Machine builders buy small positioning axes ready made and build them into dispensers, test stations and pick-and-place units. Our customer supplies them and needs a ball screw linear module, sold without a motor. It comes in two versions: open for clean machines, and covered where dust and chips fall from above. Both run indoors, lying or upright, and must take fresh grease without being dismantled.

The module bolts to a flat bed with eight M4 screws, in two rows 25 mm apart at 66 mm pitch. Existing load plates have four M4 holes, on a 30 mm square for the open version and 30 mm along by 67 mm across for the covered one. Builders add a 40 mm square servo of 50 to 100 W, rated at 3,000 rpm, with a 30 mm pilot and four M3 on a 45 mm circle. Their coupling is up to 20 mm across, clamps a 5 mm shaft and is tightened in place. They also fit limit and home sensors, held by M3 square nuts to DIN 562 and adjustable along the travel.

| Need | Target or limit |
|---|---|
| Volume | 900 modules a year, one third open |
| Stroke | 220 mm |
| Payload | 20 kg lying, 6 kg upright |
| Load's centre of mass | up to 100 mm from the middle of the mounting face |
| Speed | 450 mm/s at 3,000 rpm |
| Repeatability | 0.02 mm |
| Running parallelism | 0.02 mm over the stroke |
| Length without motor | 410 mm at most |
| Width, motor included | 65 mm open, 85 mm covered, at most |
| Height over the bed | 55 mm at most |
| Mass without motor | 2.0 kg open, 2.2 kg covered, at most |

---

I start with the loads. Lying, 20 kg weighs 196 N, and with its centre 100 mm off the middle it puts 19.6 N m into the guide, in pitch or in roll. Upright, 6 kg pulls 59 N along the screw. These forces are small. The moment sizes the guide, and the width and length limits decide the layout.

**One channel or two rails**

The usual layout is two miniature rails on a base with the screw between them. Size 12 carriages are 27 mm wide, so two of them and a 14 mm nut need 68 mm, over the 65 mm limit. Size 9 carriages, at 20 mm, would fit in 54 mm. But then parallelism depends on how well two rails are set on a third piece. I choose one steel channel as both base and guide, with a ball groove in each wall. Both grooves are ground in one clamping, so nothing is left to set.

The motor could fold back beside the rail to save length. A 50 mm rail and a 40 mm motor side by side take 90 mm, too wide for either version, so the motor goes in line.

The rail is 50 mm wide, 19 mm high and 300 mm long. Its floor is 6.5 mm thick: 4.2 mm sinks the bed screws' heads and 2.3 mm stays under them. It is C45, sawn from drawn channel, milled, induction hardened along the grooves and ground.

**The carriage**

The block runs between the walls on 3 mm balls. Each side has one circuit: a loaded row, a return bore 5.5 mm further in, and a half turn in a moulded cap at each end. Gothic arches of 1.6 mm radius give each ball four contacts, so one row a side carries load in every direction. Fifteen loaded balls a side, at 3.18 mm pitch, span 44.5 mm, which sets the block's length at 49 mm. I estimate 12.8 kN at rest and 96 N m in pitch, still to be tested. Roll follows from the rows' spacing: 12.8 kN × 17.75 mm = 227 N m. Balls picked 2 microns oversize for each rail and block take out the play.

The block is 16MnCr5, milled, carburised along its raceways and ground. The caps are glass-filled nylon, because scoops, half turns and grease ducts come out of a mould in one piece. An acetal half spool forms the inside of each bend. A wire along each row keeps the balls in when the carriage is off its rail. A nitrile wiper under a steel plate closes each end.

**Screw, lead and motor**

At 3,000 rpm, 450 mm/s needs a lead of at least 9 mm. A 5 mm lead gives only 250 mm/s. The moving parts add about 0.4 kg to the upright load, which makes 63 N. At 90% efficiency a 20 mm lead then needs 63 × 0.020 / (2π × 0.9) = 0.22 N m, while a 50 W servo gives 50 / 314 = 0.16 N m. A 10 mm lead needs 0.11 N m and runs at 500 mm/s. I allow up to 0.04 N m more for friction, which leaves a 50 W motor almost none of its rated torque for acceleration. Quick upright axes should take the 100 W one.

The screw is 8 mm across with three starts, bought ground together with its nut. Its root is 7 mm and its span about 307 mm. Even with both ends taken as simple supports, it whirls only near 9,000 rpm.

The nut is a 14 mm cartridge let into the block, so we need no internal thread grinding. I set its axis 18.5 mm over the bed, 5.5 mm above the balls, to lift the motor. That leaves 1.0 mm of steel over the nut, so the axis can go little higher. A 40 mm motor still reaches 1.5 mm below the rail's base and has to overhang the bed.

Two 6 × 15 × 5 angular contact bearings, back to back, take the thrust at the motor end. A retainer plate clamps their outer rings. A lock nut clamps the inner ones through a spacer. At the far end a 5 × 13 × 4 bearing slides in its bore, with 0.5 mm of room inward and 3 mm outward. A screw 30 K warmer than the rail grows by 307 × 11.5e-6 × 30 = 0.11 mm.

**End pieces**

End plate, motor bracket and adapter are milled from 6061-T6. Together they weigh about 0.18 kg. In steel they would add 0.34 kg and take the open module past 2.0 kg. Two dowels at each end of the rail set the bearing seats in line with the guide. The bracket has windows at the top and sides for tightening the coupling. The motor's pilot and screw circle are in a separate 8 mm adapter, so another motor needs only another plate. The pilot is held to the spigot, and the bearings' seat to the spigot's seat, within 0.015 mm each, and the flexible coupling takes the few hundredths that remain.

**Keeping dirt out and the load on**

The covered version adds an extruded cover, screwed to both end walls. The load has to get past it, so a milled saddle on the block passes under the cover's skirts and rises outside them to 42 mm, 1 mm above the crown. A load plate can lie straight across.

Nothing electric moves, so there are no cables to guide. A slotted aluminium track on the near flank takes the sensors, and the block and saddle have tapped holes for a flag.

**Assembly and service**

Rail and block are gauged and the balls picked. The carriage is built up with its screw and slid into the rail. The bracket, with its bearings, goes over the screw's journal and onto its dowels. Its rail screws are driven through slots in the flange. Then come spacer and lock nut, the end plate with its bearing and circlip, and the adapter. Saddle and cover go on last. The bed screws are reached with the cover off, and the cover comes off only after the load plate. A grease gun reaches the nipple through a 7 mm hole in the end plate.

**Check against the brief**

- Stroke: met. 300 − 66.4 of carriage − 12 of bumpers = 221.6 mm. Only 0.8 mm is left at each end when all 220 mm is used, so limit sensors need careful setting and still can't stop a carriage from full speed. That takes a longer rail, for which 40 mm is free.
- Payload and offset: to be tested. 19.6 N m stands against an estimated 96 N m. That estimate assumes raceways of 58 HRC or more, and C45 reaches only about 55, so the real margin is smaller than fivefold.
- Speed: met, 500 mm/s at 3,000 rpm. Upright on 50 W it isn't shown: 0.15 of 0.16 N m is used, and the friction in that has to be measured.
- Repeatability and running parallelism: to be tested.
- Length: met, 9 + 300 + 53 + 8 = 370 mm of 410.
- Width: met, 57.1 mm of 65 open, over end plate and sensor track, and 74 mm of 85 covered.
- Height: met, 48 mm of 55 at the adapter.
- Mass: met, about 1.74 kg of 2.0 open and 1.96 kg of 2.2 covered. The rail alone is 1.12 kg.
- Bed, load, motor and sensor interfaces: met in their sizes, with M4 at 25 × 66, 30 × 30 and 30 × 67 mm, M3 on 45 mm, a 30 mm pilot and a slot for DIN 562 nuts. But the motor hangs 1.5 mm below the bed's face. The buyer has yet to say whether beds end before it; if not, the rail needs a packing strip.
- Volume: not costed. The caps and turn guides need moulds, and the track, the cover and the rail's drawn channel need dies.

Some weak spots stay open. The open block's top lies 10 mm below the end plate and 14 mm below the bracket's frame, so a long load plate needs a riser. The covered version needs one too if its plate reaches over the motor adapter, which stands 6 mm higher than the saddle. No riser is in the model yet, and I must ask how long the existing plates are. The cover stops falling dirt only, since an 8 mm slot stays open above the rail on each side. Upright, it has to be tried with chips, and the slots closed with brush strips, which let the saddle through, if chips get in. A ball screw runs back under load, so upright use needs a motor with a brake. Without one, a drop brings up to 63 N × 0.22 m = 14 J. The bumpers are last stops: I estimate that a pair takes one crash of 2.5 J, which is 20 kg at 500 mm/s with the motor off, and is then renewed. Carriage, screw and rotor add to that, so stronger bumpers have to be worked out.

design.py (build123d, millimetres) builds the pieces and their assembly, and ends with product, the parts list, where each made piece names the folder of its shop programs. Its other words: bodies: what moves as one, the first standing still; joins: how the copies of a body hold; joints: a tree, each at 0 in the pose drawn; flexible: thin and springy; stops: copies that meet at the end of a range; couples: gears, screws, belts and cables; order: each copy with the way it comes from, and how far; show: about six seconds of the product at work; stands: false if it is held, hung or bolted down; mounted: what a wall, door or bench holds; carries: the load of its use; yearly: how many are made in a year; spec: the ratings, loads, sizes and flows of such a product; tools: tool points with their payload; unit: two parts of one bought reducer or screw; tolerances: datums, sizes and fits that matter, by piece. Part 1 of 2:

FILE: design.py
"""Ball screw linear module, 50 mm class: one open module and two covered ones, sold without motors."""

import math

from build123d import *


# A module's frame: x from the rail's idle end toward the motor, y from its middle, z from its base.
MODULE_AT = [(0, 0), (-6, 103), (-7, 211)]  # the open module, then the two covered ones
BLOCK_AT = [180, 175, 164]  # each block's middle along its rail
COVERED = [1, 2]
AXIS_Z = 18.5
LEAD_IN = 0.3
SIDES = (-1, 1)

# Threads: pitch, and clearance hole
PITCH = {2: 0.4, 2.5: 0.45, 3: 0.5, 4: 0.7}
CLEAR = {2: 2.4, 2.5: 2.9, 3: 3.4, 4: 4.5}

# Rail
RAIL_L, RAIL_W, RAIL_H = 300, 50, 19
RAIL_FLOOR, CHANNEL_W, CHANNEL_R = 6.5, 36, 1
RAIL_BEVEL_OUT, RAIL_BEVEL_IN = 2.5, 1.5
BASE_PITCH, BASE_ROWS, BASE_COUNT = 66, 25, 4  # for ISO 4762 M4 into the machine's bed
BASE_BORE_D, BASE_BORE_DEPTH = 8, 4.2
END_SCREW_Y, END_SCREW_Z, END_SCREW_L, END_TAP = 22, (4.5, 10.5), 10, 6.5
PIN_D, PIN_L, PIN_Y, PIN_Z = 3, 10, 13, 3.5  # ISO 8734 m6 dowels, which set both bearing seats in line with the guide
PIN_PRESSED, PIN_SEAT_DEPTH, PIN_PILOT_D, PIN_PILOT_DEPTH = 6, 6.5, 2.8, 7.5  # in the rail, ground K6 with the raceways; the wall shuts each pin in
PIN_OVER = 0.005  # the middle of m6
PIN_HOLE_D, PIN_HOLE_DEPTH, REAM_RUN_OUT = 3.02, 5, 1  # in the walls, reamed to a slip fit

# Guide: one circuit of balls a side, in four-point contact.
BALL_D, BALL_Y, BALL_Z = 3, 17.75, 13
ARCH_R, CONTACT_ANGLE = 1.6, 45  # Gothic arches
PRELOAD = 0.002  # the balls' gauge is picked so much over what each rail and block measure: about 0.3 kN
TURN_R, PASSAGE_D, MOUTH_D = 2.75, 3.3, 3.9  # half turn, return bore and the balls' lead-ins
TURN_Y, RETURN_Y = BALL_Y - TURN_R, BALL_Y - 2 * TURN_R
ROW_BALLS, ROW_PITCH, TURN_ANGLES = 15, 3.18, (90, 22, 158)
WIRE_D, WIRE_Y, WIRE_BEND, WIRE_LEG = 0.6, 19.6, 0.9, 6  # ball retainer
RELIEF_W, RELIEF_DEPTH = 1, 2.4  # from the balls' centres; in the rail it takes the wire

# Block
BLOCK_L, BLOCK_W, BLOCK_TOP = 49, 38, 27
FLANK_W, HEAD_Z, BLOCK_BOTTOM, BLOCK_BEVEL = 35, 21, 7.3, 1
VALLEY_W, VALLEY_DEPTH = 13, 0.5
RECESS_L, RECESS_DEPTH, RECESS_R = 10, 1.5, 1.5
MOUNT_PITCH, MOUNT_TAP = 30, 5.5  # four M4 for the load
FLAG_TAP = 4  # two M2.5 for a sensor flag
SCREW_WAY_D, GREASE_WAY_D = 9, 11  # the wider one, in the block, leads grease along the screw to the nut

# End caps, seals and what is fixed to them
CAP_T, CAP_TOP, CAP_DRAFT, CAP_PAD_W, CAP_PAD_TOP = 7, 26.4, 1, 6, 26.7
SEAL_T, SEAL_PLATE_T = 1, 0.8
SEAL_LIP, SEAL_GAP = 0.2, 0.3  # into the raceways, and off the screw's crests and the channel's floor and walls
TONGUE_R = 0.8  # a narrow tongue of the seal wipes each groove of the screw
COLLAR_D, COLLAR_H, COLLAR_PLAY = 4, 0.9, 0.2  # the plate seats on these and nips the seal by a tenth
STRIKE_D = 4.6  # a post behind the plate at each bumper, solid down to the block
CAP_FACE = CAP_T + COLLAR_H + SEAL_PLATE_T
CAP_SCREWS = [(s * 15, 23) for s in SIDES]  # through plate, seal and cap
CAP_SCREW_L, CAP_TAP = 12, 4.2  # to 0.1 N m, for the plastic under them
SUNK_SCREWS = [(s * 8, 10.5) for s in SIDES]  # under the seal: they keep the circuits shut while it is off
SUNK_SCREW_L, SUNK_BORE_D, SUNK_BORE_DEPTH = 8, 4.2, 2.2
PEG_D, PEG_PLAY, PEG_L, PEG_Y, PEG_Z, PEG_HOLE_DEPTH = 2, 0.2, 1.8, 15.2, 17.6, 2.5
SCOOP_R, SCOOP_TIP = 1.3, 2.5  # its tip, so far from the block, ends in a land of 0.4
CHAMBER_DEPTH, CHAMBER_PLAY = 5.3, 0.3  # room for the nut's flange, and for grease
DUCT_W, DUCT_DEPTH = 1.2, 1
PORT_Y, PORT_Z, PORT_D = 10, 23.7, 3
PLUG_L = 8  # a screw shuts the port at the motor end
SPOOL_R, TRUNNION_R, TRUNNION_L, GUIDE_PLAY = 1.7, 1, 0.6, 0.1  # turn guide
TRUNNION_SEAT_L = 1  # with room for the gate's stub on a trunnion's end
NIPPLE_AF, NIPPLE_HEX, NIPPLE_HEAD_D, NIPPLE_H, NIPPLE_THREAD = 4, 2, 3.5, 5, 8
CARRIAGE_L = BLOCK_L + 2 * CAP_FACE

# Ball screw 8 x 10, three starts, right-handed, and its nut
SCREW_D, LEAD, STARTS, THREAD_L = 8, 10, 3, 300  # the grooves lie 3.3 apart
# The nut is a cartridge in the block, where a thread grinder would cut its track in the block itself
NUT_BALL_D, NUT_BALL_CIRCLE = 1.2, 8.2  # 1.7 turns on each start bear about 5 kN at rest
NUT_RETURN_D, NUT_SKIN = 1.3, 0.5  # a lengthwise return bore for each start, and the steel on either side of it
NUT_D = round(NUT_BALL_CIRCLE + NUT_BALL_D + 2 * (NUT_RETURN_D + 2 * NUT_SKIN), 1)  # 14, in an H7 seat
NUT_L, NUT_FLANGE_T, NUT_FLATS, NUT_EAR_W, NUT_SCREW_Y = 24, 2.5, 13, 5, 9.5  # the flange is cut to order, to lie under the end cap, and is timed to the thread for the seals' tongues
NUT_SEAT_DEPTH, NUT_SCREW_L, NUT_TAP = NUT_L + 1, 6, 4.5
SHAFT_D, SHAFT_END = 5, 332  # for a clamping coupling with a 5 mm bore

# Bearings as bore, outside and width, and what holds them
FIXED_BEARING, IDLE_BEARING = (6, 15, 5), (5, 13, 4)
SHOULDER_D, NIP = 10, 0.6  # the outer rings stand proud of their boss even if the pair is 0.5 narrow (ISO 492), so the retainer always clamps them
RETAINER_W, RETAINER_T, RETAINER_R, RETAINER_PITCH, RETAINER_SCREW_L = 24, 3, 5, 16, 8  # screws to 0.25 N m: 2 kN on the rings
SPACER_D, SPACER_L, SPACER_BORE, SPACER_EDGE = 8.8, 3.5, 6.1, 0.2
LOCK_D, LOCK_T, LOCK_PITCH = 14, 5, 0.75
SPANNER_D, SPANNER_DEPTH, SPANNER_X = 2, 2.5, 5  # two holes for a pin spanner
SET_SCREW_L, SET_SCREW_KEY, TIP_D, TIP_L, TIP_OUT = 4, 1.5, 1.4, 1.5, 0.7
CLIP_T, CLIP_GROOVE_D, CLIP_GROOVE_W, IDLE_JOURNAL_L = 0.6, 4.8, 0.7, 6  # DIN 471 5 x 0.6

# End plate, and what the bracket's wall shares with it
WALL_W, WALL_BOTTOM, WALL_TOP = 55, 0.5, 37
PLATE_T, IDLE_SEAT_DEPTH, IDLE_X = 9, 7.5, -2
FOOT_T, NOTCH_Z, NOTCH_Y, NOTCH_R = 5, 16, 17.5, 3.5  # notches for the heads of the rail screws
GREASE_HOLE_D = 7  # for a grease gun's straight nozzle of up to 6
BUMPER_D, BUMPER_L, BUMPER_Y, BUMPER_Z = 5.5, 6, 14.5, 17.4  # last stops: a pair takes one crash of 2.5 J, or 0.4 J again and again; limit sensors are set to stop the carriage before them
BUMPER_STEM_D, BUMPER_STEM_L, BUMPER_HOLE_D, BUMPER_HOLE_DEPTH = 4, 4, 3.6, 5  # the soft stem is squeezed by a tenth

# Motor bracket, from the rail's end
BRACKET_L, FRAME_TOP, STEP_L, WALL_T, BOSS_T, FLANGE_T = 53, 41, 7, 8, 12, 8
SHOULDER_T = BOSS_T + NIP - 2 * FIXED_BEARING[2]
WEB_W, WEB_TOP = 32, 5
TOP_WINDOW_L, TOP_WINDOW_W, TOP_WINDOW_R, TOP_WINDOW_Z = 34, 42, 2.5, 30
SIDE_WINDOW_Z, SIDE_WINDOW_R = 33, 2.5
SPOT_D, SPOT_DEPTH, SPOT_CORNER, SPOT_BELOW = 38, 1, 10, 20  # relief round the bore, inside the flange
KEY_SLOT_W = 6  # the rail screws pass through the flange on their driver

# Motor adapter, for a servo of 38 to 40 mm: pilot 30, four M3 on a 45 mm circle.
ADAPTER_T, ADAPTER_W, ADAPTER_TOP = 8, 54, 48
ADAPTER_BOTTOM = 0.2  # clear of the bed, so that only the rail bears on it
PILOT_D, MOTOR_CIRCLE = 30, 45
SPIGOT_D, SPIGOT_L, SPIGOT_PLAY, SPIGOT_SEAT = 33, 1.5, 0.006, 2  # a locating fit in an H6 seat
IN_LINE = 0.015  # position of the motor's pilot to the spigot, and of the bearings' seat to the spigot's
ADAPTER_SCREWS = [(s * 23, z) for z in (17.5, 36) for s in SIDES]
ADAPTER_BORE_D, ADAPTER_BORE_DEPTH, ADAPTER_TAP = 6, 3.3, 7

# Sensor track, with a T-slot for square nuts DIN 562 M3 (5.5 x 1.8)
TRACK_H, TRACK_T, TRACK_Z = 8, 4.6, 6.5
TRACK_WEB, TRACK_WALL, TRACK_MOUTH = 1.6, 1, 4.2
TRACK_SCREW_X, TRACK_SCREW_L, TRACK_TAP = (15, RAIL_L / 2, RAIL_L - 15), 5, 4.2
TRACK_SINK_D, TRACK_ACCESS_D = 4.5, 4.7  # the heads pass the lips and lie flush with the slot's floor
ENTRY_L, ENTRY_R = 7.5, 1.5  # the nuts go in through a gap in the lips over each outer screw, beyond the stroke

# Cover
COVER_W, COVER_T, SKIRT_T, SKIRT_Z = 58, 2, 1.2, 27
CROWN_W, CROWN_FOOT_W, CROWN_RISE, CROWN_T = 25, 39, 2, 1.5
CROWN_BLEND = 5
FLUTE_Y, FLUTE_PITCH, FLUTE_COUNT, FLUTE_W, FLUTE_DEPTH = 5, 1.6, 4, 1.4, 0.15  # a band of fine ribs on each side of the crown
COVER_END, COVER_INSET = RAIL_L + STEP_L - 0.2, 4  # its holes lie alike at both ends, so it fits either way round
COVER_SCREW_X, COVER_SCREW_Y = (COVER_INSET - PLATE_T, COVER_END - COVER_INSET), 24
COVER_SCREW_L, COVER_TAP, COVER_SINK_D = 8, 7, 5.6

# Saddle
SADDLE_L, SADDLE_W, SADDLE_BOTTOM, WING_TOP, WING_T = 48, 74, 19.5, 42, 7
DECK_W, DECK_TOP, TROUGH_Z, SADDLE_PLAY = 49, 35, 26, 0.2
WING_Y, WING_TAP = (SADDLE_W - WING_T) / 2, 8  # two M4 in each wing for the load
SADDLE_BORE_D, SADDLE_BORE_DEPTH, SADDLE_SCREW_L = 8, 4.3, 8
WING_FLAG_PITCH, WING_FLAG_TAP = 12, 5  # two M2.5 under each wing for a sensor flag

# Places that follow
STOP_LOW = BUMPER_L + CARRIAGE_L / 2
STOP_HIGH = RAIL_L - STOP_LOW  # from bumper to bumper, just over the rated 220 mm
FIXED_X = RAIL_L + SHOULDER_T
RETAINER_X = RAIL_L + BOSS_T + NIP
LOCK_X = RETAINER_X + SPACER_L
FLANGE_X = BRACKET_L - FLANGE_T
BASE_HOLES = [(RAIL_L / 2 + (k - (BASE_COUNT - 1) / 2) * BASE_PITCH, s * BASE_ROWS / 2) for k in range(BASE_COUNT) for s in SIDES]
END_SCREWS = [(s * END_SCREW_Y, z) for z in END_SCREW_Z for s in SIDES]
PINS = [(s * PIN_Y, PIN_Z) for s in SIDES]
BUMPERS = [(s * BUMPER_Y, BUMPER_Z) for s in SIDES]
PEGS = [(s * PEG_Y, PEG_Z) for s in SIDES]
ROWS = [(s * BALL_Y, BALL_Z) for s in SIDES]
RETURNS = [(s * RETURN_Y, BALL_Z) for s in SIDES]
NUT_SCREWS = [(s * NUT_SCREW_Y, AXIS_Z) for s in SIDES]
MOUNTS = [(a * MOUNT_PITCH / 2, b * MOUNT_PITCH / 2) for a in SIDES for b in SIDES]
FLAG_HOLES = [(0, s * MOUNT_PITCH / 2) for s in SIDES]
WING_HOLES = [(a * MOUNT_PITCH / 2, b * WING_Y) for a in SIDES for b in SIDES]
WING_FLAG_HOLES = [(a * WING_FLAG_PITCH / 2, b * WING_Y) for a in SIDES for b in SIDES]
KEY_SLOTS = [(s * END_SCREW_Y, sum(END_SCREW_Z) / 2) for s in SIDES]
KEY_SLOT_L = END_SCREW_Z[1] - END_SCREW_Z[0] + KEY_SLOT_W
ENTRY_X = TRACK_SCREW_X[::2]
RETAINER_HOLES = [(a * RETAINER_PITCH / 2, b * RETAINER_PITCH / 2) for a in SIDES for b in SIDES]
RETAINER_SCREWS = [(y, AXIS_Z + z) for y, z in RETAINER_HOLES]
MOTOR_HOLES = [(a * MOTOR_CIRCLE / math.sqrt(8), AXIS_Z + b * MOTOR_CIRCLE / math.sqrt(8)) for a in SIDES for b in SIDES]
COVER_SCREWS = [(x, s * COVER_SCREW_Y) for x in COVER_SCREW_X for s in SIDES]
LOW = (Align.CENTER, Align.CENTER, Align.MIN)
HIGH = (Align.CENTER, Align.CENTER, Align.MAX)


def both_sides(half):
    """A closed outline from its right half."""
    return half + [(-y, z) for y, z in reversed(half)]


def on_face(x, way, spots):
    """Places (y, z) on a face across the module at x, which looks along way."""
    return [Location(Plane((x, y, z), x_dir=(0, way, 0), z_dir=(way, 0, 0))) for y, z in spots]


def on_top(z, spots):
    return [Location((x, y, z)) for x, y in spots]


def on_flank(y, xs):
    return [Location(Plane((x, y, TRACK_Z), x_dir=(1, 0, 0), z_dir=(0, -1, 0))) for x in xs]


def drill_depth(size, depth):
    """How deep the tap drill's full diameter goes under a thread of that depth."""
    return depth + 2.5 * PITCH[size]


def drilled(*steps):
    """A blind hole under z = 0 from steps of (diameter, depth), ending in the drill's point."""
    outline, top = [(0, 0)], 0
    for d, depth in steps:
        outline += [(d / 2, -top), (d / 2, -depth)]
        top = depth
    with BuildPart() as hole:
        with BuildSketch(Plane.XZ):
            Polygon(*outline, (0, -top - steps[-1][0] / 2 * math.tan(math.radians(20))), align=None)
        revolve(axis=Axis.Z)
    return hole.part


def tapped(size, depth):
    return drilled((size, depth), (size - PITCH[size], drill_depth(size, depth)))


def ream_drill(d):
    """The stock drill that goes before a reamer."""
    return round(d - 0.1, 1)


def mouth():
    """The lead-in under z = 0 where a ball enters a raceway or a return bore."""
    with BuildPart() as cone:
        Cone(MOUTH_D / 2 - 1, MOUTH_D / 2, 1, align=HIGH)
    return cone.part


def raceways():
    """Both raceways: a Gothic arch in the rail and one in the block, each with a relief at its root."""
    beyond, angle = ARCH_R - (BALL_D - PRELOAD) / 2, math.radians(CONTACT_ANGLE)  # each flank's centre lies beyond the ball's
    centres = [(BALL_Y + a * beyond * math.cos(angle), BALL_Z + b * beyond * math.sin(angle)) for a in SIDES for b in SIDES]
    with BuildSketch() as grooves:
        for k, centre in enumerate(centres):
            with Locations(centre):
                Circle(ARCH_R, mode=Mode.INTERSECT if k else Mode.ADD)
        with Locations((BALL_Y, BALL_Z)):
            Rectangle(2 * RELIEF_DEPTH, RELIEF_W)
        mirror(about=Plane.YZ)
    return grooves.sketch


def rail_outline():
    out, inside = RAIL_W / 2, CHANNEL_W / 2
    return both_sides([(out, 0), (out, RAIL_H - RAIL_BEVEL_OUT), (out - RAIL_BEVEL_OUT, RAIL_H), (inside + RAIL_BEVEL_IN, RAIL_H), (inside, RAIL_H - RAIL_BEVEL_IN), (inside, RAIL_FLOOR)])


def make_rail():
    with BuildPart() as rail:
        with BuildSketch(Plane.YZ) as section:
            Polygon(*rail_outline(), align=None)
            fillet(section.vertices().filter_by_position(Axis.Y, RAIL_FLOOR, RAIL_FLOOR), CHANNEL_R)
            add(raceways(), mode=Mode.SUBTRACT)
        extrude(amount=RAIL_L)
        with Locations(*on_top(RAIL_FLOOR, BASE_HOLES)):
            CounterBoreHole(CLEAR[4] / 2, BASE_BORE_D / 2, BASE_BORE_DEPTH)
        for x, way in ((0, -1), (RAIL_L, 1)):
            with Locations(*on_face(x, way, END_SCREWS)):
                add(tapped(3, END_TAP), mode=Mode.SUBTRACT)
            with Locations(*on_face(x, way, PINS)):
                add(drilled((PIN_D, PIN_SEAT_DEPTH), (PIN_PILOT_D, PIN_PILOT_DEPTH)), mode=Mode.SUBTRACT)
                Cone(PIN_D / 2 - LEAD_IN, PIN_D / 2 + LEAD_IN, 2 * LEAD_IN, align=HIGH, mode=Mode.SUBTRACT)
            with Locations(*on_face(x, way, ROWS)):
                add(mouth(), mode=Mode.SUBTRACT)
        with Locations(*on_flank(-RAIL_W / 2, TRACK_SCREW_X)):
            add(tapped(2, TRACK_TAP), mode=Mode.SUBTRACT)
    return rail.part


def carriage_outline(top, flank=FLANK_W / 2, bottom=BLOCK_BOTTOM):
    """The section that block, caps and seals share: a head over the rail's walls, flanks between them."""
    head = BLOCK_W / 2
    return both_sides([(flank - BLOCK_BEVEL, bottom), (flank, bottom + BLOCK_BEVEL), (flank, HEAD_Z - (head - flank)), (head, HEAD_Z), (head, top)])


def make_block():
    end = BLOCK_L / 2
    with BuildPart() as block:
        with BuildSketch(Plane.YZ):
            Polygon(*carriage_outline(BLOCK_TOP), align=None)
            add(raceways(), mode=Mode.SUBTRACT)
            with Locations((0, BLOCK_TOP)):
                Rectangle(VALLEY_W, 2 * VALLEY_DEPTH, mode=Mode.SUBTRACT)
            with Locations(*RETURNS):
                Circle(PASSAGE_D / 2, mode=Mode.SUBTRACT)
            with Locations((0, AXIS_Z)):
                Circle(GREASE_WAY_D / 2, mode=Mode.SUBTRACT)
        extrude(amount=end, both=True)
        with BuildSketch(Plane.XY.offset(BLOCK_TOP)):  # a recess in each land
            with Locations(*[(0, s * (VALLEY_W + BLOCK_W) / 2) for s in SIDES]):
                RectangleRounded(RECESS_L, BLOCK_W, RECESS_R)
        extrude(amount=-RECESS_DEPTH, mode=Mode.SUBTRACT)
        with Locations(*on_face(end, 1, [(0, AXIS_Z)])):  # seat of the nut, H7
            CounterSinkHole(NUT_D / 2, NUT_D / 2 + LEAD_IN, NUT_SEAT_DEPTH, 90)
        with Locations(*on_face(end, 1, NUT_SCREWS)):
            add(tapped(2.5, NUT_TAP), mode=Mode.SUBTRACT)
        for way in SIDES:
            with Locations(*on_face(way * end, way, CAP_SCREWS + SUNK_SCREWS)):
                add(tapped(2, CAP_TAP), mode=Mode.SUBTRACT)
            with Locations(*on_face(way * end, way, PEGS)):
                add(drilled((PEG_D, PEG_HOLE_DEPTH)), mode=Mode.SUBTRACT)
            with Locations(*on_face(way * end, way, ROWS + RETURNS)):
                add(mouth(), mode=Mode.SUBTRACT)
        with Locations(*on_top(BLOCK_TOP, MOUNTS)):
            add(tapped(4, MOUNT_TAP), mode=Mode.SUBTRACT)
        with Locations(*on_top(BLOCK_TOP - RECESS_DEPTH, FLAG_HOLES)):
            add(tapped(2.5, FLAG_TAP), mode=Mode.SUBTRACT)
    return block.part


def nut_flange(play=0):
    with BuildSketch() as flange:
        Circle(NUT_D / 2 + play)
        Rectangle(2 * NUT_D, NUT_FLATS + 2 * play, mode=Mode.INTERSECT)
        SlotCenterToCenter(2 * NUT_SCREW_Y, NUT_EAR_W + 2 * play)
    return flange.sketch


def cap_body():
    """The outside of an end cap: z = 0 lies on the block, x runs across it and y up."""
    with BuildPart() as body:
        with BuildSketch():
            Polygon(*carriage_outline(CAP_TOP), align=None)
            with Locations(*[(s * (BLOCK_W - CAP_PAD_W) / 2, CAP_PAD_TOP) for s in SIDES]):  # a pad at each edge, clear of a load on the block
                Rectangle(CAP_PAD_W, CAP_PAD_TOP - HEAD_Z, align=(Align.CENTER, Align.MAX))
            with Locations((0, BALL_Z)):  # scoops, which reach into the rail's raceways
                SlotCenterToCenter(2 * BALL_Y, 2 * SCOOP_R)
        extrude(amount=CAP_T)
        draft(body.faces().filter_by(Axis.Z, reverse=True), Plane.XY, CAP_DRAFT)
        with BuildSketch(Plane.XY.offset(CAP_T)):  # grooves for the legs of the retainer wires
            with Locations(*[(s * WIRE_Y, BALL_Z) for s in SIDES]):
                Rectangle(2 * WIRE_LEG + 0.4, WIRE_D + 0.1)
        extrude(amount=-WIRE_D - 0.1, mode=Mode.SUBTRACT)
        with Locations((-PORT_Y, PORT_Z, CAP_T)):  # cored out opposite the port, under the seal
            Hole(PORT_D / 2, CHAMBER_DEPTH)
        with Locations(*on_top(CAP_T, SUNK_SCREWS)):
            Hole(SUNK_BORE_D / 2, SUNK_BORE_DEPTH)
        with Locations(*on_top(CAP_T, CAP_SCREWS)):
            Cylinder(COLLAR_D / 2, COLLAR_H, align=LOW)
        with Locations(*on_top(CAP_T, BUMPERS)):
            Cylinder(STRIKE_D / 2, COLLAR_H, align=LOW)
    return body.part


def turn_pocket():
    """The room of one half turn, about the y axis, with the seats of its turn guide."""
    with BuildPart() as pocket:
        with BuildSketch():
            Rectangle(TURN_R, PASSAGE_D, align=(Align.MIN, Align.CENTER))
            Rectangle(TRUNNION_R + GUIDE_PLAY, PASSAGE_D + 2 * TRUNNION_SEAT_L, align=(Align.MIN, Align.CENTER))
            with Locations((TURN_R, 0)):
                Circle(PASSAGE_D / 2)
        revolve(axis=Axis((0, 0, 0), (0, -1, 0)), revolution_arc=180)
    return pocket.part


def make_end_cap(port_d=PORT_D):
    with BuildPart() as cap:
        add(cap_body())
        with BuildSketch():
            with Locations((0, AXIS_Z)):
                add(nut_flange(CHAMBER_PLAY))
        extrude(amount=CHAMBER_DEPTH, taper=CAP_DRAFT, mode=Mode.SUBTRACT)
        with Locations(*[(s * TURN_Y, BALL_Z) for s in SIDES]):
            add(turn_pocket(), mode=Mode.SUBTRACT)
        with Locations(*ROWS):
            Cylinder(SCOOP_R + GUIDE_PLAY, SCOOP_TIP, align=LOW, mode=Mode.SUBTRACT)
        with BuildSketch():  # grease ducts: from the port to the chamber, and on to each half turn
            with Locations((PORT_Y, PORT_Z), *[(s * (RETURN_Y - DUCT_W / 2), AXIS_Z) for s in SIDES]):
                Rectangle(DUCT_W, PORT_Z - AXIS_Z, align=(Align.CENTER, Align.MAX))
        extrude(amount=DUCT_DEPTH, mode=Mode.SUBTRACT)
        with Locations((0, AXIS_Z, CAP_T)):
            Hole(SCREW_WAY_D / 2)
        with Locations(*on_top(CAP_T, CAP_SCREWS + SUNK_SCREWS)):
            Hole(CLEAR[2] / 2)
        with Locations((PORT_Y, PORT_Z, CAP_T)):
            Hole(port_d / 2)
        with Locations(*PEGS):
            Cylinder((PEG_D - PEG_PLAY) / 2, PEG_L, align=HIGH)
        chamfer(cap.edges().group_by(Axis.Z)[0], LEAD_IN)
    return cap.part


def make_turn_guide():
    """Half a spool: the inside of a half turn."""
    width = PASSAGE_D - 2 * GUIDE_PLAY
    with BuildPart() as guide:
        with BuildSketch():
            Rectangle(SPOOL_R, width, align=(Align.MIN, Align.CENTER))
            Rectangle(TRUNNION_R, width + 2 * TRUNNION_L, align=(Align.MIN, Align.CENTER))
            with Locations((TURN_R, 0)):
                Circle(PASSAGE_D / 2, mode=Mode.SUBTRACT)
        revolve(axis=Axis((0, 0, 0), (0, -1, 0)), revolution_arc=180)
    return guide.part


def groove_angle(x):
    """Where a groove of the screw lies, so far from the block's middle; there, one lies on top."""
    return 90 + x * 360 / LEAD


def seal_holes(fixing_hole):
    with BuildSketch() as holes:
        with Locations(*CAP_SCREWS):
            Circle(fixing_hole / 2)
        with Locations((PORT_Y, PORT_Z)):
            Circle(CLEAR[PORT_D] / 2)
    return holes.sketch


def wiper_hole():
    """A gap seal round the screw's crests, which the nip narrows, with a tongue down to the root of each groove."""
    tip = (NUT_BALL_CIRCLE - NUT_BALL_D) / 2
    with BuildSketch() as hole:
        Circle(SCREW_D / 2 + SEAL_GAP)
        with PolarLocations(tip + TONGUE_R, STARTS, groove_angle(BLOCK_L / 2 + CAP_T + SEAL_T / 2)):
            Circle(TONGUE_R, mode=Mode.SUBTRACT)
    return hole.sketch


def make_end_seal():
    """A wiper that presses on both raceways and into the screw's grooves, drawn as it is cut."""
    with BuildPart() as seal:
        with BuildSketch():
            Polygon(*carriage_outline(CAP_TOP, CHANNEL_W / 2 - SEAL_GAP, RAIL_FLOOR + SEAL_GAP), align=None)
            with Locations(*ROWS):
                Circle(BALL_D / 2 + SEAL_LIP)
            with Locations((0, AXIS_Z)):
                add(wiper_hole(), mode=Mode.SUBTRACT)
            with Locations(*BUMPERS):
                Circle((STRIKE_D + COLLAR_PLAY) / 2, mode=Mode.SUBTRACT)
            add(seal_holes(COLLAR_D + COLLAR_PLAY), mode=Mode.SUBTRACT)
        extrude(amount=SEAL_T)
    return seal.part


def make_seal_plate():
    with BuildPart() as plate:
        with BuildSketch():
            Polygon(*carriage_outline(CAP_TOP), align=None)
            with Locations((0, AXIS_Z)):
                Circle(SHOULDER_D / 2, mode=Mode.SUBTRACT)
            add(seal_holes(CLEAR[2]), mode=Mode.SUBTRACT)
        extrude(amount=SEAL_PLATE_T)
    return plate.part


WIRE_SPAN = BLOCK_L + 2 * CAP_T - WIRE_D


def make_ball_retainer():
    """A wire along the loaded row, with a leg in each end cap."""
    x = WIRE_SPAN / 2
    with BuildPart() as wire:
        with BuildLine():
            FilletPolyline((-x, -WIRE_LEG), (-x, 0), (x, 0), (x, -WIRE_LEG), radius=WIRE_BEND)
        with BuildSketch(Plane.XZ.offset(WIRE_LEG)):
            with Locations((-x, 0)):
                Circle(WIRE_D / 2)
        sweep()
    return wire.part


def wall_holes(x, way):
    """What end plate and bracket have alike in the face on the rail: blind holes for guide pins and bumpers."""
    with BuildPart() as holes:
        with Locations(*on_face(x, way, PINS)):
            add(drilled((PIN_HOLE_D, PIN_HOLE_DEPTH), (ream_drill(PIN_HOLE_D), PIN_HOLE_DEPTH + REAM_RUN_OUT)))
            Cone(PIN_HOLE_D / 2 - LEAD_IN, PIN_HOLE_D / 2 + LEAD_IN, 2 * LEAD_IN, align=HIGH)
        with Locations(*on_face(x, way, BUMPERS)):
            add(drilled((BUMPER_HOLE_D, BUMPER_HOLE_DEPTH)))
    return holes.part


def make_end_plate():
    with BuildPart() as plate:
        with Locations((0, 0, WALL_BOTTOM)):
            Box(PLATE_T, WALL_W, WALL_TOP - WALL_BOTTOM, align=(Align.MAX, Align.CENTER, Align.MIN))
        with BuildSketch(Plane.YZ.offset(-FOOT_T)):
            with Locations(*[(s * WALL_W / 2, 0) for s in SIDES]):
                RectangleRounded(WALL_W - 2 * NOTCH_Y, 2 * NOTCH_Z, NOTCH_R)
        extrude(amount=-PLATE_T, mode=Mode.SUBTRACT)
        with Locations(*on_face(-PLATE_T, -1, [(0, AXIS_Z)])):  # the idle bearing floats in this H7 bore
            CounterSinkHole(IDLE_BEARING[1] / 2, IDLE_BEARING[1] / 2 + LEAD_IN, IDLE_SEAT_DEPTH, 90)
            Hole(SCREW_WAY_D / 2)
        with Locations(*on_face(0, 1, END_SCREWS)):
            Hole(CLEAR[3] / 2)
        with Locations(*on_face(0, 1, [(-PORT_Y, PORT_Z)])):  # a grease gun reaches the nipple through it
            Hole(GREASE_HOLE_D / 2)
        add(wall_holes(0, 1), mode=Mode.SUBTRACT)
        with Locations(*on_top(WALL_TOP, COVER_SCREWS[:2])):
            add(tapped(2.5, COVER_TAP), mode=Mode.SUBTRACT)
    return plate.part


def side_window():
    """The corners of a side window in x and z. It is open downward, and takes in the notch for the rail screws."""
    return [(FOOT_T, -5), (FLANGE_X, -5), (FLANGE_X, SIDE_WINDOW_Z), (WALL_T, SIDE_WINDOW_Z), (WALL_T, NOTCH_Z), (FOOT_T, NOTCH_Z)]


def make_motor_bracket():
    with BuildPart() as bracket:
        with BuildSketch(Plane.XZ):
            Polygon((0, WALL_BOTTOM), (BRACKET_L, WALL_BOTTOM), (BRACKET_L, FRAME_TOP), (STEP_L, FRAME_TOP), (STEP_L, WALL_TOP), (0, WALL_TOP), align=None)
        extrude(amount=WALL_W / 2, both=True)
        for s in SIDES:
            with BuildSketch(Plane.XZ.offset(s * WEB_W / 2)) as window:
                Polygon(*side_window(), align=None)
                corners = window.vertices().group_by(Axis.Y)
                fillet([*corners[2], corners[1].sort_by(Axis.X)[0]], SIDE_WINDOW_R)
            extrude(amount=s * WALL_W, mode=Mode.SUBTRACT)
        with Locations((BOSS_T, 0, WEB_TOP)):  # the coupling's room
            Box(FLANGE_X - BOSS_T, WEB_W, FRAME_TOP, align=(Align.MIN, Align.CENTER, Align.MIN), mode=Mode.SUBTRACT)
        with BuildSketch(Plane.XY.offset(TOP_WINDOW_Z)):
            with Locations((BOSS_T, 0)):
                RectangleRounded(TOP_WINDOW_L, TOP_WINDOW_W, TOP_WINDOW_R, align=(Align.MIN, Align.CENTER))
        extrude(amount=FRAME_TOP, mode=Mode.SUBTRACT)
        with BuildSketch(Plane.YZ.offset(FLANGE_X)):
            with BuildLine():
                rim = CenterArc((0, AXIS_Z), SPOT_D / 2, -SPOT_BELOW, 180 + 2 * SPOT_BELOW)
                ends = [JernArc(rim @ t, (rim % t) * way, SPOT_CORNER, 90 * way) @ 1 for t, way in ((0, -1), (1, 1))]
                Line(*ends)
            make_face()
        extrude(amount=SPOT_DEPTH, mode=Mode.SUBTRACT)
        with Locations(*on_face(BRACKET_L, 1, [(0, AXIS_Z)])):  # the adapter's seat and the bearings' are in line, H6
            CounterSinkHole(SPIGOT_D / 2, SPIGOT_D / 2 + LEAD_IN, SPIGOT_SEAT, 90)
            Hole(PILOT_D / 2, BRACKET_L - BOSS_T)
            Hole(SHOULDER_D / 2)
        with Locations(*on_face(BOSS_T, 1, [(0, AXIS_Z)])):
            CounterSinkHole(FIXED_BEARING[1] / 2, FIXED_BEARING[1] / 2 + LEAD_IN, BOSS_T - SHOULDER_T, 90)
        with Locations(*on_face(0, -1, RETAINER_SCREWS)):
            Hole(2.5 / 2, BOSS_T)
        with Locations(*on_face(0, -1, END_SCREWS)):
            Hole(CLEAR[3] / 2, FOOT_T)
        with BuildSketch(Plane.YZ.offset(FLANGE_X)):
            with Locations(*KEY_SLOTS):
                SlotOverall(KEY_SLOT_L, KEY_SLOT_W, rotation=90)
        extrude(amount=FLANGE_T, mode=Mode.SUBTRACT)
        with Locations(*on_face(BRACKET_L, 1, ADAPTER_SCREWS[:2])):
            Hole(3 / 2, FLANGE_T)
        with Locations(*on_face(BRACKET_L, 1, ADAPTER_SCREWS[2:])):
            add(tapped(3, ADAPTER_TAP), mode=Mode.SUBTRACT)
        add(wall_holes(0, -1), mode=Mode.SUBTRACT)
        with Locations(*on_top(WALL_TOP, [(x - RAIL_L, y) for x, y in COVER_SCREWS[2:]])):
            add(tapped(2.5, COVER_TAP), mode=Mode.SUBTRACT)
    return bracket.part


def make_motor_adapter():
    with BuildPart() as adapter:
        with Locations((0, 0, ADAPTER_BOTTOM)):
            Box(ADAPTER_T, ADAPTER_W, ADAPTER_TOP - ADAPTER_BOTTOM, align=(Align.MIN, Align.CENTER, Align.MIN))
        with Locations(*on_face(0, -1, [(0, AXIS_Z)])):
            Cylinder((SPIGOT_D - SPIGOT_PLAY) / 2, SPIGOT_L, align=LOW)
        chamfer(adapter.edges().group_by(Axis.X)[0], LEAD_IN)
        with Locations(*on_face(ADAPTER_T, 1, [(0, AXIS_Z)])):
            CounterSinkHole(PILOT_D / 2, PILOT_D / 2 + LEAD_IN, counter_sink_angle=90)
        with Locations(*on_face(ADAPTER_T, 1, MOTOR_HOLES)):
            Hole(3 / 2)
        with Locations(*on_face(ADAPTER_T, 1, ADAPTER_SCREWS)):
            CounterBoreHole(CLEAR[3] / 2, ADAPTER_BORE_D / 2, ADAPTER_BORE_DEPTH)
    return adapter.part


def make_bearing_retainer():
    with BuildPart() as retainer:
        with BuildSketch():
            RectangleRounded(RETAINER_W, RETAINER_W, RETAINER_R)
            Circle(SHOULDER_D / 2, mode=Mode.SUBTRACT)
            with Locations(*RETAINER_HOLES):
                Circle(CLEAR[2.5] / 2, mode=Mode.SUBTRACT)
        extrude(amount=RETAINER_T)
    return retainer.part


def make_spacer():
    with BuildPart() as spacer:
        Cylinder(SPACER_D / 2, SPACER_L, align=LOW)
        Hole(SPACER_BORE / 2)
        chamfer(spacer.edges().filter_by(GeomType.CIRCLE), SPACER_EDGE)
    return spacer.part


def make_lock_nut():
    with BuildPart() as nut:
        Cylinder(LOCK_D / 2, LOCK_T, align=LOW)
        chamfer(nut.edges().filter_by(GeomType.CIRCLE), LEAD_IN)
        with Locations(*[(s * SPANNER_X, 0, LOCK_T) for s in SIDES]):
            add(drilled((SPANNER_D, SPANNER_DEPTH)), mode=Mode.SUBTRACT)
        Hole(FIXED_BEARING[0] / 2)  # M6 x 0.75
        with Locations(Plane((0, LOCK_D / 2, LOCK_T / 2), z_dir=(0, 1, 0))):
            Hole(3 / 2, LOCK_D / 2)
    return nut.part


def track_outline():
    """In y and z, from the middle of the face that lies on the rail."""
    h, lip = TRACK_H / 2, TRACK_T - TRACK_WALL
    half = [(0, h), (-TRACK_T, h), (-TRACK_T, TRACK_MOUTH / 2), (-lip, TRACK_MOUTH / 2), (-lip, h - TRACK_WALL), (-TRACK_WEB, h - TRACK_WALL)]
    return half + [(y, -z) for y, z in reversed(half)]


def make_sensor_track():
    with BuildPart() as track:
        with BuildSketch(Plane.YZ):
            with Locations((0, TRACK_Z)):
                Polygon(*track_outline(), align=None)
        extrude(amount=RAIL_L)
        with BuildSketch(Plane.XZ.offset(TRACK_WEB)):
            with Locations(*[(x, TRACK_Z) for x in ENTRY_X]):
                RectangleRounded(ENTRY_L, TRACK_H - 2 * TRACK_WALL, ENTRY_R)
            with Locations((TRACK_SCREW_X[1], TRACK_Z)):
                Circle(TRACK_ACCESS_D / 2)
        extrude(amount=TRACK_T, mode=Mode.SUBTRACT)
        with Locations(*on_flank(-TRACK_WEB, TRACK_SCREW_X)):
            CounterSinkHole(CLEAR[2] / 2, TRACK_SINK_D / 2, TRACK_WEB, 90)
    return track.part


def cover_section():
    edge, margin = COVER_W / 2, WALL_TOP + COVER_T
    crown = margin + CROWN_RISE
    outside = [(edge, SKIRT_Z), (edge, margin - LEAD_IN), (edge - LEAD_IN, margin), (CROWN_FOOT_W / 2, margin), (CROWN_W / 2, crown)]
    inside = [(edge - SKIRT_T, SKIRT_Z), (edge - SKIRT_T, WALL_TOP), (CROWN_FOOT_W / 2, WALL_TOP), (CROWN_W / 2, crown - CROWN_T)]
    with BuildSketch() as section:
        Polygon(*both_sides(outside), *both_sides(inside)[::-1], align=None)
        fillet([section.vertices().sort_by_distance(crease)[0] for crease in both_sides(outside[-2:])], CROWN_BLEND)
        with Locations(*[(s * (FLUTE_Y + k * FLUTE_PITCH), crown) for s in SIDES for k in range(FLUTE_COUNT)]):
            Polygon((-FLUTE_W / 2, 0), (0, -FLUTE_DEPTH), (FLUTE_W / 2, 0), align=None, mode=Mode.SUBTRACT)
    return section.sketch


def make_cover():
    with BuildPart() as cover:
        with BuildSketch(Plane.YZ.offset(-PLATE_T)):
            add(cover_section())
        extrude(amount=COVER_END + PLATE_T)
        with Locations(*on_top(WALL_TOP + COVER_T, COVER_SCREWS)):
            CounterSinkHole(CLEAR[2.5] / 2, COVER_SINK_D / 2, COVER_T, 90)
    return cover.part


def make_saddle():
    """Its deck lies on the block, a trough passes under each skirt of the cover, and the wings rise outside."""
    seat, out, wing = (BLOCK_W + SADDLE_PLAY) / 2, SADDLE_W / 2, SADDLE_W / 2 - WING_T
    half = [(seat, BLOCK_TOP), (seat, SADDLE_BOTTOM), (out, SADDLE_BOTTOM), (out, WING_TOP), (wing, WING_TOP), (wing, TROUGH_Z), (DECK_W / 2, TROUGH_Z), (DECK_W / 2, DECK_TOP)]
    with BuildPart() as saddle:
        with BuildSketch(Plane.YZ):
            Polygon(*both_sides(half), align=None)
        extrude(amount=SADDLE_L / 2, both=True)
        chamfer(saddle.edges().filter_by(Axis.X).group_by(Axis.Z)[0], LEAD_IN)
        with Locations(*on_top(DECK_TOP, MOUNTS)):
            CounterBoreHole(CLEAR[4] / 2, SADDLE_BORE_D / 2, SADDLE_BORE_DEPTH)
        with Locations(*on_top(WING_TOP, WING_HOLES)):
            add(tapped(4, WING_TAP), mode=Mode.SUBTRACT)
        with Locations(*[Plane((x, y, SADDLE_BOTTOM), z_dir=(0, 0, -1)) for x, y in WING_FLAG_HOLES]):
            add(tapped(2.5, WING_FLAG_TAP), mode=Mode.SUBTRACT)
    return saddle.part


# Bought parts


def thread_section():
    """The screw cut across: one ball groove for each start."""
    radius, ball = NUT_BALL_CIRCLE / 2, NUT_BALL_D / 2
    across = LEAD * math.cos(math.atan(LEAD / (math.pi * NUT_BALL_CIRCLE))) / 360  # mm across a groove for each degree
    edge = math.acos((radius - SCREW_D / 2) / ball)
    groove = [(radius - ball * math.cos(edge * k / 4), ball * math.sin(edge * k / 4) / across) for k in range(-4, 5)]
    with BuildSketch() as section:
        with BuildLine():
            for start in range(0, 360, 360 // STARTS):
                Spline(*[Vector(r, 0).rotate(Axis.Z, start + angle) for r, angle in groove])
                CenterArc((0, 0), SCREW_D / 2, start + groove[-1][1], 360 / STARTS - 2 * groove[-1][1])
        make_face()
    return section.face()


LOCK_THREAD = (LOCK_X - IDLE_X - 0.4, LOCK_X - IDLE_X + LOCK_T + 1)


def make_ball_screw():
    """Along z from the idle bearing's shoulder, its ends machined to order."""
    shoulder, journal, idle = FIXED_X - IDLE_X, FIXED_BEARING[0] / 2, IDLE_BEARING[0] / 2
    start, stop = LOCK_THREAD
    relief, root, tip = start - 1.5 * LOCK_PITCH, journal - 0.7 * LOCK_PITCH, SHAFT_END - IDLE_X
    clip = -IDLE_BEARING[2]
    one_lead = Solid.extrude_linear_with_rotation(thread_section(), (0, 0, 0), (0, 0, LEAD), 360)
    with BuildPart() as screw:
        with BuildSketch(Plane.XZ):
            Polygon((0, THREAD_L), (SCREW_D / 2 + 0.1, THREAD_L), (SCREW_D / 2 + 0.1, shoulder), (journal, shoulder), (journal, relief), (root, relief), (root, start), (journal, start),
                    (journal, stop - 0.5), (SHAFT_D / 2, stop), (SHAFT_D / 2, tip - LEAD_IN), (SHAFT_D / 2 - LEAD_IN, tip), (0, tip), align=None)
            Polygon((0, 0), (0, -IDLE_JOURNAL_L), (idle - LEAD_IN, -IDLE_JOURNAL_L), (idle, LEAD_IN - IDLE_JOURNAL_L), (idle, clip - CLIP_GROOVE_W),
                    (CLIP_GROOVE_D / 2, clip - CLIP_GROOVE_W), (CLIP_GROOVE_D / 2, clip), (idle, clip), (idle, 0), align=None)
        ends = revolve(axis=Axis.Z, mode=Mode.PRIVATE)
        add(Solid.fuse(*ends.solids(), *[Pos(Z=z) * one_lead for z in range(0, THREAD_L, LEAD)], glue=True), clean=False)
    return screw.part


def make_ball_nut():
    """Its flange seats on z = 0. The balls and their returns are inside the unit."""
    with BuildPart() as nut:
        Cylinder(NUT_D / 2, NUT_L, align=HIGH)
        chamfer(nut.edges().sort_by(Axis.Z)[0], 0.5)
        with BuildSketch():
            add(nut_flange())
            with Locations(*[(y, 0) for y, _ in NUT_SCREWS]):
                Circle(CLEAR[2.5] / 2, mode=Mode.SUBTRACT)
        extrude(amount=NUT_FLANGE_T)
        Hole(SCREW_D / 2 + 0.2)
    return nut.part


def make_inner_ring(bore, outside, width):
    with BuildPart() as ring:
        Cylinder(bore / 2 + 0.16 * (outside - bore), width, align=LOW)
        Hole(bore / 2)
    return ring.part


def make_outer_ring(bore, outside, width):
    """With balls and shields, which lie 0.3 under the ring's faces."""
    with BuildPart() as ring:
        Cylinder(outside / 2, width, align=LOW)
        Hole(bore / 2 + 0.16 * (outside - bore) + 0.05)
        with Locations((0, 0, 0), (0, 0, width)):
            Cylinder(outside / 2 - 0.16 * (outside - bore), 0.6, mode=Mode.SUBTRACT)
    return ring.part


def make_circlip():
    inner, lug, back, gap, lug_w, hole = CLIP_GROOVE_D / 2, 2.5, 1.1, 0.8, 1.7, 1  # DIN 471 5 x 0.6
    across = (gap + lug_w) / 2
    with BuildPart() as ring:
        with BuildSketch():
            with Locations((0, 0.2 * back)):
                Circle(inner + 0.8 * back)
            with Locations((-across, -0.6 * inner), (across, -0.6 * inner)):
                Rectangle(lug_w, inner + lug, align=(Align.CENTER, Align.MAX))
            Circle(inner + lug, mode=Mode.INTERSECT)
            Circle(inner, mode=Mode.SUBTRACT)
            Rectangle(gap, inner + 2 * lug, align=(Align.CENTER, Align.MAX), mode=Mode.SUBTRACT)
            with Locations(*[(s * across, -math.sqrt((inner + lug - hole) ** 2 - across**2)) for s in SIDES]):
                Circle(hole / 2, mode=Mode.SUBTRACT)
        extrude(amount=CLIP_T)
    return ring.part


def make_guide_ball():
    with BuildPart() as ball:
        Sphere(BALL_D / 2)
    return ball.part


def make_guide_pin():
    """ISO 8734: the tapered end, which is pressed in, lies on z = 0."""
    r, lead = (PIN_D + PIN_OVER) / 2, 0.5
    with BuildPart() as pin:
        with Locations((0, 0, lead)):
            Cylinder(r, PIN_L - lead, align=LOW)
        fillet(pin.edges().sort_by(Axis.Z)[-1], 0.08 * PIN_D)
        Cone(r - lead * math.tan(math.radians(15)), r, lead, align=LOW)
    return pin.part


def make_bumper():
    with BuildPart() as bumper:
        Cylinder(BUMPER_D / 2, BUMPER_L, align=LOW)
        Cylinder(BUMPER_STEM_D / 2, BUMPER_STEM_L, align=HIGH)
        ends = bumper.edges().filter_by(GeomType.CIRCLE).sort_by(Axis.Z)
        chamfer([ends[0], ends[-1]], 0.5)
    return bumper.part


def make_grease_nipple():
    with BuildPart() as nipple:
        with BuildSketch():
            RegularPolygon(NIPPLE_AF / 2, 6, major_radius=False)
        extrude(amount=NIPPLE_HEX)
        Cylinder(PORT_D / 2, NIPPLE_THREAD, align=HIGH)
        with Locations((0, 0, NIPPLE_H - NIPPLE_HEAD_D / 2)):
            Sphere(NIPPLE_HEAD_D / 2)
        Hole(0.5)
    return nipple.part


def make_cap_screw(d, length):
    """ISO 4762."""
    head, key = {2: (3.8, 1.5), 2.5: (4.5, 2), 3: (5.5, 2.5), 4: (7, 3)}[d]
    with BuildPart() as screw:
        Cylinder(head / 2, d, align=LOW)
        Cylinder(d / 2, length, align=HIGH)
        ends = screw.edges().filter_by(GeomType.CIRCLE).sort_by(Axis.Z)
        chamfer([ends[0], ends[-1]], d / 10)
        with BuildSketch(Plane.XY.offset(d)):
            RegularPolygon(key / 2, 6, major_radius=False)
        extrude(amount=-0.55 * d, mode=Mode.SUBTRACT)
    return screw.part


def make_countersunk_screw(d, length):
    """ISO 10642."""
    head, key = {2: (TRACK_SINK_D, 1.3), 2.5: (COVER_SINK_D, 1.5)}[d]
    with BuildPart() as screw:
        Cylinder(d / 2, length, align=HIGH)
        chamfer(screw.edges().sort_by(Axis.Z)[0], d / 10)
        Cone(d / 2, head / 2, (head - d) / 2, align=HIGH)
        with BuildSketch():
            RegularPolygon(key / 2, 6, major_radius=False)
        extrude(amount=-0.44 * d, mode=Mode.SUBTRACT)
    return screw.part


def make_grease_plug():
    """ISO 7380 M3."""
    head, height, key = 5.7, 1.65, 2
    with BuildPart() as screw:
        Cylinder(head / 2, height, align=LOW)
        fillet(screw.edges().sort_by(Axis.Z)[-1], 1.4)
        Cylinder(PORT_D / 2, PLUG_L, align=HIGH)
        with BuildSketch(Plane.XY.offset(height)):
            RegularPolygon(key / 2, 6, major_radius=False)
        extrude(amount=-1.1, mode=Mode.SUBTRACT)
    return screw.part


def make_lock_screw():
    """An M3 set screw whose brass tip ends on z = 0."""
    with BuildPart() as screw:
        with Locations((0, 0, TIP_OUT)):
            Cylinder(3 / 2, SET_SCREW_L - TIP_OUT, align=LOW)
        chamfer(screw.edges().filter_by(GeomType.CIRCLE), 0.6 * PITCH[3])
        Cylinder(TIP_D / 2, TIP_L, align=LOW, mode=Mode.SUBTRACT)
        with BuildSketch(Plane.XY.offset(SET_SCREW_L)):
            RegularPolygon(SET_SCREW_KEY / 2, 6, major_radius=False)
        extrude(amount=-1.2, mode=Mode.SUBTRACT)
    return screw.part


def make_lock_screw_tip():
    with BuildPart() as tip:
        Cylinder(TIP_D / 2, TIP_L, align=LOW)
        chamfer(tip.edges().sort_by(Axis.Z)[0], 0.08 * TIP_D)
    return tip.part


if __name__ == "__main__":
    modules = [Location((x, y, 0)) for x, y in MODULE_AT]
    blocks = [m * Location((x, 0, 0)) for m, x in zip(modules, BLOCK_AT)]
    covered, saddled = [modules[k] for k in COVERED], [blocks[k] for k in COVERED]
    caps = [b * on_face(way * BLOCK_L / 2, way, [(0, 0)])[0] for b in blocks for way in SIDES]  # idle end, then motor end
    turns = [c * Location((s * TURN_Y, BALL_Z, 0)) for c in caps for s in SIDES]
    row = [(k - (ROW_BALLS - 1) / 2) * ROW_PITCH for k in range(ROW_BALLS)]
    bend = [(TURN_R * math.cos(math.radians(a)), 0, TURN_R * math.sin(math.radians(a))) for a in TURN_ANGLES]

    def on_axis(x):
        return on_face(x, 1, [(0, AXIS_Z)])[0]

    def each(frames, places, piece):
        return [frame * place * piece for frame in frames for place in places]

    here = [Location()]
    screws = [m * on_axis(IDLE_X) * Rot(Z=groove_angle(IDLE_X - x)) for m, x in zip(modules, BLOCK_AT)]
    pair = [on_axis(FIXED_X), on_axis(FIXED_X + FIXED_BEARING[2])]
    idle = [on_axis(IDLE_X - IDLE_BEARING[2])]
    on_lock = on_top(AXIS_Z + FIXED_BEARING[0] / 2, [(LOCK_X + LOCK_T / 2, 0)])
    ball, m3_screw = make_guide_ball(), make_cap_screw(3, END_SCREW_L)

    assembly = Compound(children=[
        *each(modules, here, make_rail()),  # Rail
        *each(modules, here, make_end_plate()),  # End plate
        *each(modules, [Location((RAIL_L, 0, 0))], make_motor_bracket()),  # Motor bracket
        *each(modules, [Location((RAIL_L + BRACKET_L, 0, 0))], make_motor_adapter()),  # Motor adapter
        *each(modules, [Location((0, -RAIL_W / 2, 0))], make_sensor_track()),  # Sensor track
        *each(modules, [on_axis(RETAINER_X)], make_bearing_retainer()),  # Bearing retainer
        *each(modules, pair, make_outer_ring(*FIXED_BEARING)),  # Fixed bearing outer ring
        *each(modules, idle, make_outer_ring(*IDLE_BEARING)),  # Idle bearing outer ring
        *each(modules, on_face(0, 1, BUMPERS) + on_face(RAIL_L, -1, BUMPERS), make_bumper()),  # Bumper
        *each(modules, on_face(PIN_PRESSED, -1, PINS) + on_face(RAIL_L - PIN_PRESSED, 1, PINS), make_guide_pin()),  # Guide pin
        *each(modules, on_face(-FOOT_T, -1, END_SCREWS) + on_face(RAIL_L + FOOT_T, 1, END_SCREWS), m3_screw),  # Rail screw
        *each(modules, on_face(RAIL_L + BRACKET_L + ADAPTER_T - ADAPTER_BORE_DEPTH, 1, ADAPTER_SCREWS), m3_screw),  # Adapter screw
        *each(modules, on_face(RETAINER_X + RETAINER_T, 1, RETAINER_SCREWS), make_cap_screw(2.5, RETAINER_SCREW_L)),  # Retainer screw
        *each(modules, on_flank(-RAIL_W / 2 - TRACK_WEB, TRACK_SCREW_X), make_countersunk_screw(2, TRACK_SCREW_L)),  # Track screw
        *each(covered, here, make_cover()),  # Cover
        *each(covered, on_top(WALL_TOP + COVER_T, COVER_SCREWS), make_countersunk_screw(2.5, COVER_SCREW_L)),  # Cover screw
        *each(screws, here, make_ball_screw()),  # Ball screw
        *each(modules, pair, make_inner_ring(*FIXED_BEARING)),  # Fixed bearing inner ring
        *each(modules, idle, make_inner_ring(*IDLE_BEARING)),  # Idle bearing inner ring
        *each(modules, [on_axis(IDLE_X - IDLE_BEARING[2] - CLIP_T)], make_circlip()),  # Circlip
        *each(modules, [on_axis(RETAINER_X)], make_spacer()),  # Spacer
        *each(modules, [on_axis(LOCK_X)], make_lock_nut()),  # Lock nut
        *each(modules, on_lock, make_lock_screw()),  # Lock screw
        *each(modules, on_lock, make_lock_screw_tip()),  # Lock screw tip
        *each(blocks, here, make_block()),  # Block
        *each(blocks, [on_axis(BLOCK_L / 2)], make_ball_nut()),  # Ball nut
        *each(blocks, on_face(BLOCK_L / 2 + NUT_FLANGE_T, 1, NUT_SCREWS), make_cap_screw(2.5, NUT_SCREW_L)),  # Nut screw
        *each(caps, here, make_end_cap()),  # End cap
        *each(turns, here, make_turn_guide()),  # Turn guide
        *each(caps, [Location((0, 0, CAP_T))], make_end_seal()),  # End seal
        *each(caps, [Location((0, 0, CAP_T + COLLAR_H))], make_seal_plate()),  # Seal plate
        *each(caps, on_top(CAP_FACE, CAP_SCREWS), make_cap_screw(2, CAP_SCREW_L)),  # Cap screw
        *each(caps, on_top(CAP_T - SUNK_BORE_DEPTH, SUNK_SCREWS), make_cap_screw(2, SUNK_SCREW_L)),  # Sunk cap screw
        *each(caps[::2], on_top(CAP_FACE, [(PORT_Y, PORT_Z)]), make_grease_nipple()),  # Grease nipple
        *each(caps[1::2], on_top(CAP_FACE, [(PORT_Y, PORT_Z)]), make_grease_plug()),  # Grease plug
        *each(blocks, [Location((0, s * WIRE_Y, BALL_Z), (0, 0, 90 - 90 * s)) for s in SIDES], make_ball_retainer()),  # Ball retainer
        *each(blocks, [Location((x, s * BALL_Y, BALL_Z)) for s in SIDES for x in row], ball),  # Loaded ball
        *each(blocks, [Location((x, s * RETURN_Y, BALL_Z)) for s in SIDES for x in row], ball),  # Returning ball
        *each(turns, [Location(spot) for spot in bend], ball),  # Turning ball
        *each(saddled, here, make_saddle()),  # Saddle
        *each(saddled, on_top(DECK_TOP - SADDLE_BORE_DEPTH, MOUNTS), make_cap_screw(4, SADDLE_SCREW_L)),  # Saddle screw
    ])


NAMES = ("front", "middle", "rear")
X, BACK, UP = [1, 0, 0], [-1, 0, 0], [0, 0, 1]
TURNING = {"Ball screw": 1, "Fixed bearing inner ring": 2, "Idle bearing inner ring": 1, "Circlip": 1, "Spacer": 1, "Lock nut": 1, "Lock screw": 1, "Lock screw tip": 1}
SLIDING = {"Block": 1, "Ball nut": 1, "Nut screw": 2, "End cap": 2, "Turn guide": 4, "End seal": 2, "Seal plate": 2, "Cap screw": 4, "Sunk cap screw": 4, "Grease nipple": 1, "Grease plug": 1,
           "Ball retainer": 2, "Loaded ball": 2 * ROW_BALLS, "Returning ball": 2 * ROW_BALLS, "Turning ball": 4 * len(TURN_ANGLES)}
SADDLE = {"Saddle": 1, "Saddle screw": 4}
COVER = {"Cover": 1, "Cover screw": 4}
COUNT = {"Fixed bearing outer ring": 2, "Bumper": 4, "Guide pin": 4, "Rail screw": 8, "Adapter screw": 4, "Retainer screw": 4, "Track screw": 3} | TURNING | SLIDING | SADDLE | COVER


def copies(k, name, half=None):
    """The copies of a piece in module k, or their first or second half: idle end before motor end, near side before far side."""
    count = COUNT.get(name, 1)
    first = (COVERED.index(k) if name in SADDLE | COVER else k) * count
    names = [f"{name}-{first + n + 1}" for n in range(count)]
    return names if half is None else names[half * count // 2:(half + 1) * count // 2]


def one(k, name, half=None):
    return copies(k, name, half)[0]


def point(k, x, z):
    return [MODULE_AT[k][0] + x, MODULE_AT[k][1], z]


def steps(k):
    """The order in which module k goes together."""

    def put(name, way=None, travel=15, half=None):
        return {"put": copies(k, name, half)} | ({"from": way, "travel": travel} if way else {})

    def group(name, *inner):
        return {"group": f"{NAMES[k]} {name}", "steps": list(inner)}

    def put_group(name, way, travel):
        return {"put": [f"@{NAMES[k]} {name}"], "from": way, "travel": travel}

    def unit(names, way, travel, half=None):
        return {"put": [c for name in names for c in copies(k, name, half)], "from": way, "travel": travel}

    def fill(name, way, travel, half=None):
        return [{"put": [c], "from": way, "travel": travel} for c in copies(k, name, half)]

    ends, flanks = ((0, BACK), (1, X)), ((0, [0, -1, 0]), (1, [0, 1, 0]))
    fixed, idle = ([f"{kind} bearing {ring} ring" for ring in ("outer", "inner")] for kind in ("Fixed", "Idle"))
    caps = [group(f"cap {end + 1}", put("End cap", half=end), *fill("Turning ball", inward, 8, end), put("Turn guide", inward, 8, end)) for end, inward in ((0, X), (1, BACK))]
    carriage = group(
        "carriage",
        put("Block"), caps[0], put_group("cap 1", BACK, 15), put("Sunk cap screw", BACK, half=0),
        *fill("Returning ball", X, BLOCK_L + 5),
        unit(("Ball screw", "Ball nut"), X, RAIL_L), put("Nut screw", X),
        caps[1], put_group("cap 2", X, RAIL_L), put("Sunk cap screw", X, half=1),
        *[step for side, way in flanks for step in (*fill("Loaded ball", way, 10, side), put("Ball retainer", way, 10, side))],
        *[put(name, way, travel, end) for end, way in ends for name, travel in (("End seal", RAIL_L), ("Seal plate", RAIL_L), ("Cap screw", 15))],
        put("Grease nipple", BACK), put("Grease plug", X))
    bracket = group(
        "bracket",
        put("Motor bracket"), put("Bumper", BACK, 10, 1),
        unit(fixed, X, BRACKET_L, 0), unit(fixed, X, BRACKET_L, 1),
        put("Bearing retainer", X, BRACKET_L), put("Retainer screw", X, BRACKET_L))
    plate = group("end plate", put("End plate"), put("Bumper", X, 10, 0))
    order = [
        put("Rail", UP, 50), put("Guide pin", BACK, 10, 0), put("Guide pin", X, 10, 1),
        put("Sensor track", [0, -1, 0], 10), put("Track screw", [0, -1, 0], 10),
        carriage, put_group("carriage", X, RAIL_L + 20),
        bracket, put_group("bracket", X, BRACKET_L), put("Rail screw", X, BRACKET_L + END_SCREW_L, 1),
        put("Spacer", X, BRACKET_L), put("Lock nut", X, BRACKET_L), unit(("Lock screw", "Lock screw tip"), UP, 25),
        plate, put_group("end plate", BACK, 20), put("Rail screw", BACK, half=0),
        unit(idle, BACK, 15), put("Circlip", BACK),
        put("Motor adapter", X), put("Adapter screw", X)]
    if k in COVERED:
        order += [put("Saddle", UP, 30), put("Saddle screw", UP), put("Cover", UP, 25), put("Cover screw", UP)]
    return order


def made(name, material, finish):
    return {name: {"folder": name.lower().replace(" ", "_"), "material": material, "finish": finish}}


def turns_for(travel):
    """Degrees of the screw that move its block so far; a right-hand screw draws the nut against its axis."""
    return -travel * 360 / LEAD


ALL = range(len(MODULE_AT))
TABLES = [one(k, "Saddle" if k in COVERED else "Block") for k in ALL]  # what the load is screwed to
ALLOY, ANODISED = "aluminium 6061-T6", "black anodised"
SCREW_SET = "ground ball screw and nut 8 x 10, three starts, 1.2 mm balls, preloaded, thread 300 long, flange and ends to order"
GUIDE_BALLS = f"steel ball {BALL_D} mm, ISO 3290 grade G5, sorted in gauges of 1 micron, one gauge to a module"
LOCK_SET = "set screw with brass tip M3 x 4, socket 1.5"
FIXED_SET = "angular contact ball bearing 719/6, 6 x 15 x 5, paired back to back"
ON_SPIGOT, ON_SPIGOT_SEAT = [-SPIGOT_L / 2, (SPIGOT_D - SPIGOT_PLAY) / 2, AXIS_Z], [BRACKET_L - SPIGOT_SEAT / 2, SPIGOT_D / 2, AXIS_Z]

# A bare axis: motor, coupling, brake, limit sensors and their cables are the customer's, so it has no drives and no electrics.
product = {
    "name": "Ball screw linear module, 50 mm class",
    "yearly": 300,  # modules are sold singly, about 900 a year, and are counted here in threes
    "pieces": {
        **made("Rail", "steel C45", "blackened steel"),
        **made("Block", "case-hardening steel 16MnCr5", "bright steel"),
        **made("End plate", ALLOY, ANODISED),
        **made("Motor bracket", ALLOY, ANODISED),
        **made("Motor adapter", ALLOY, ANODISED),
        **made("Saddle", ALLOY, ANODISED),
        **made("Cover", "aluminium 6063-T6", ANODISED),
        **made("Sensor track", "aluminium 6063-T6", "aluminium"),
        **made("Bearing retainer", "mild steel S235", "blackened steel"),
        **made("Spacer", "steel C45", "blackened steel"),
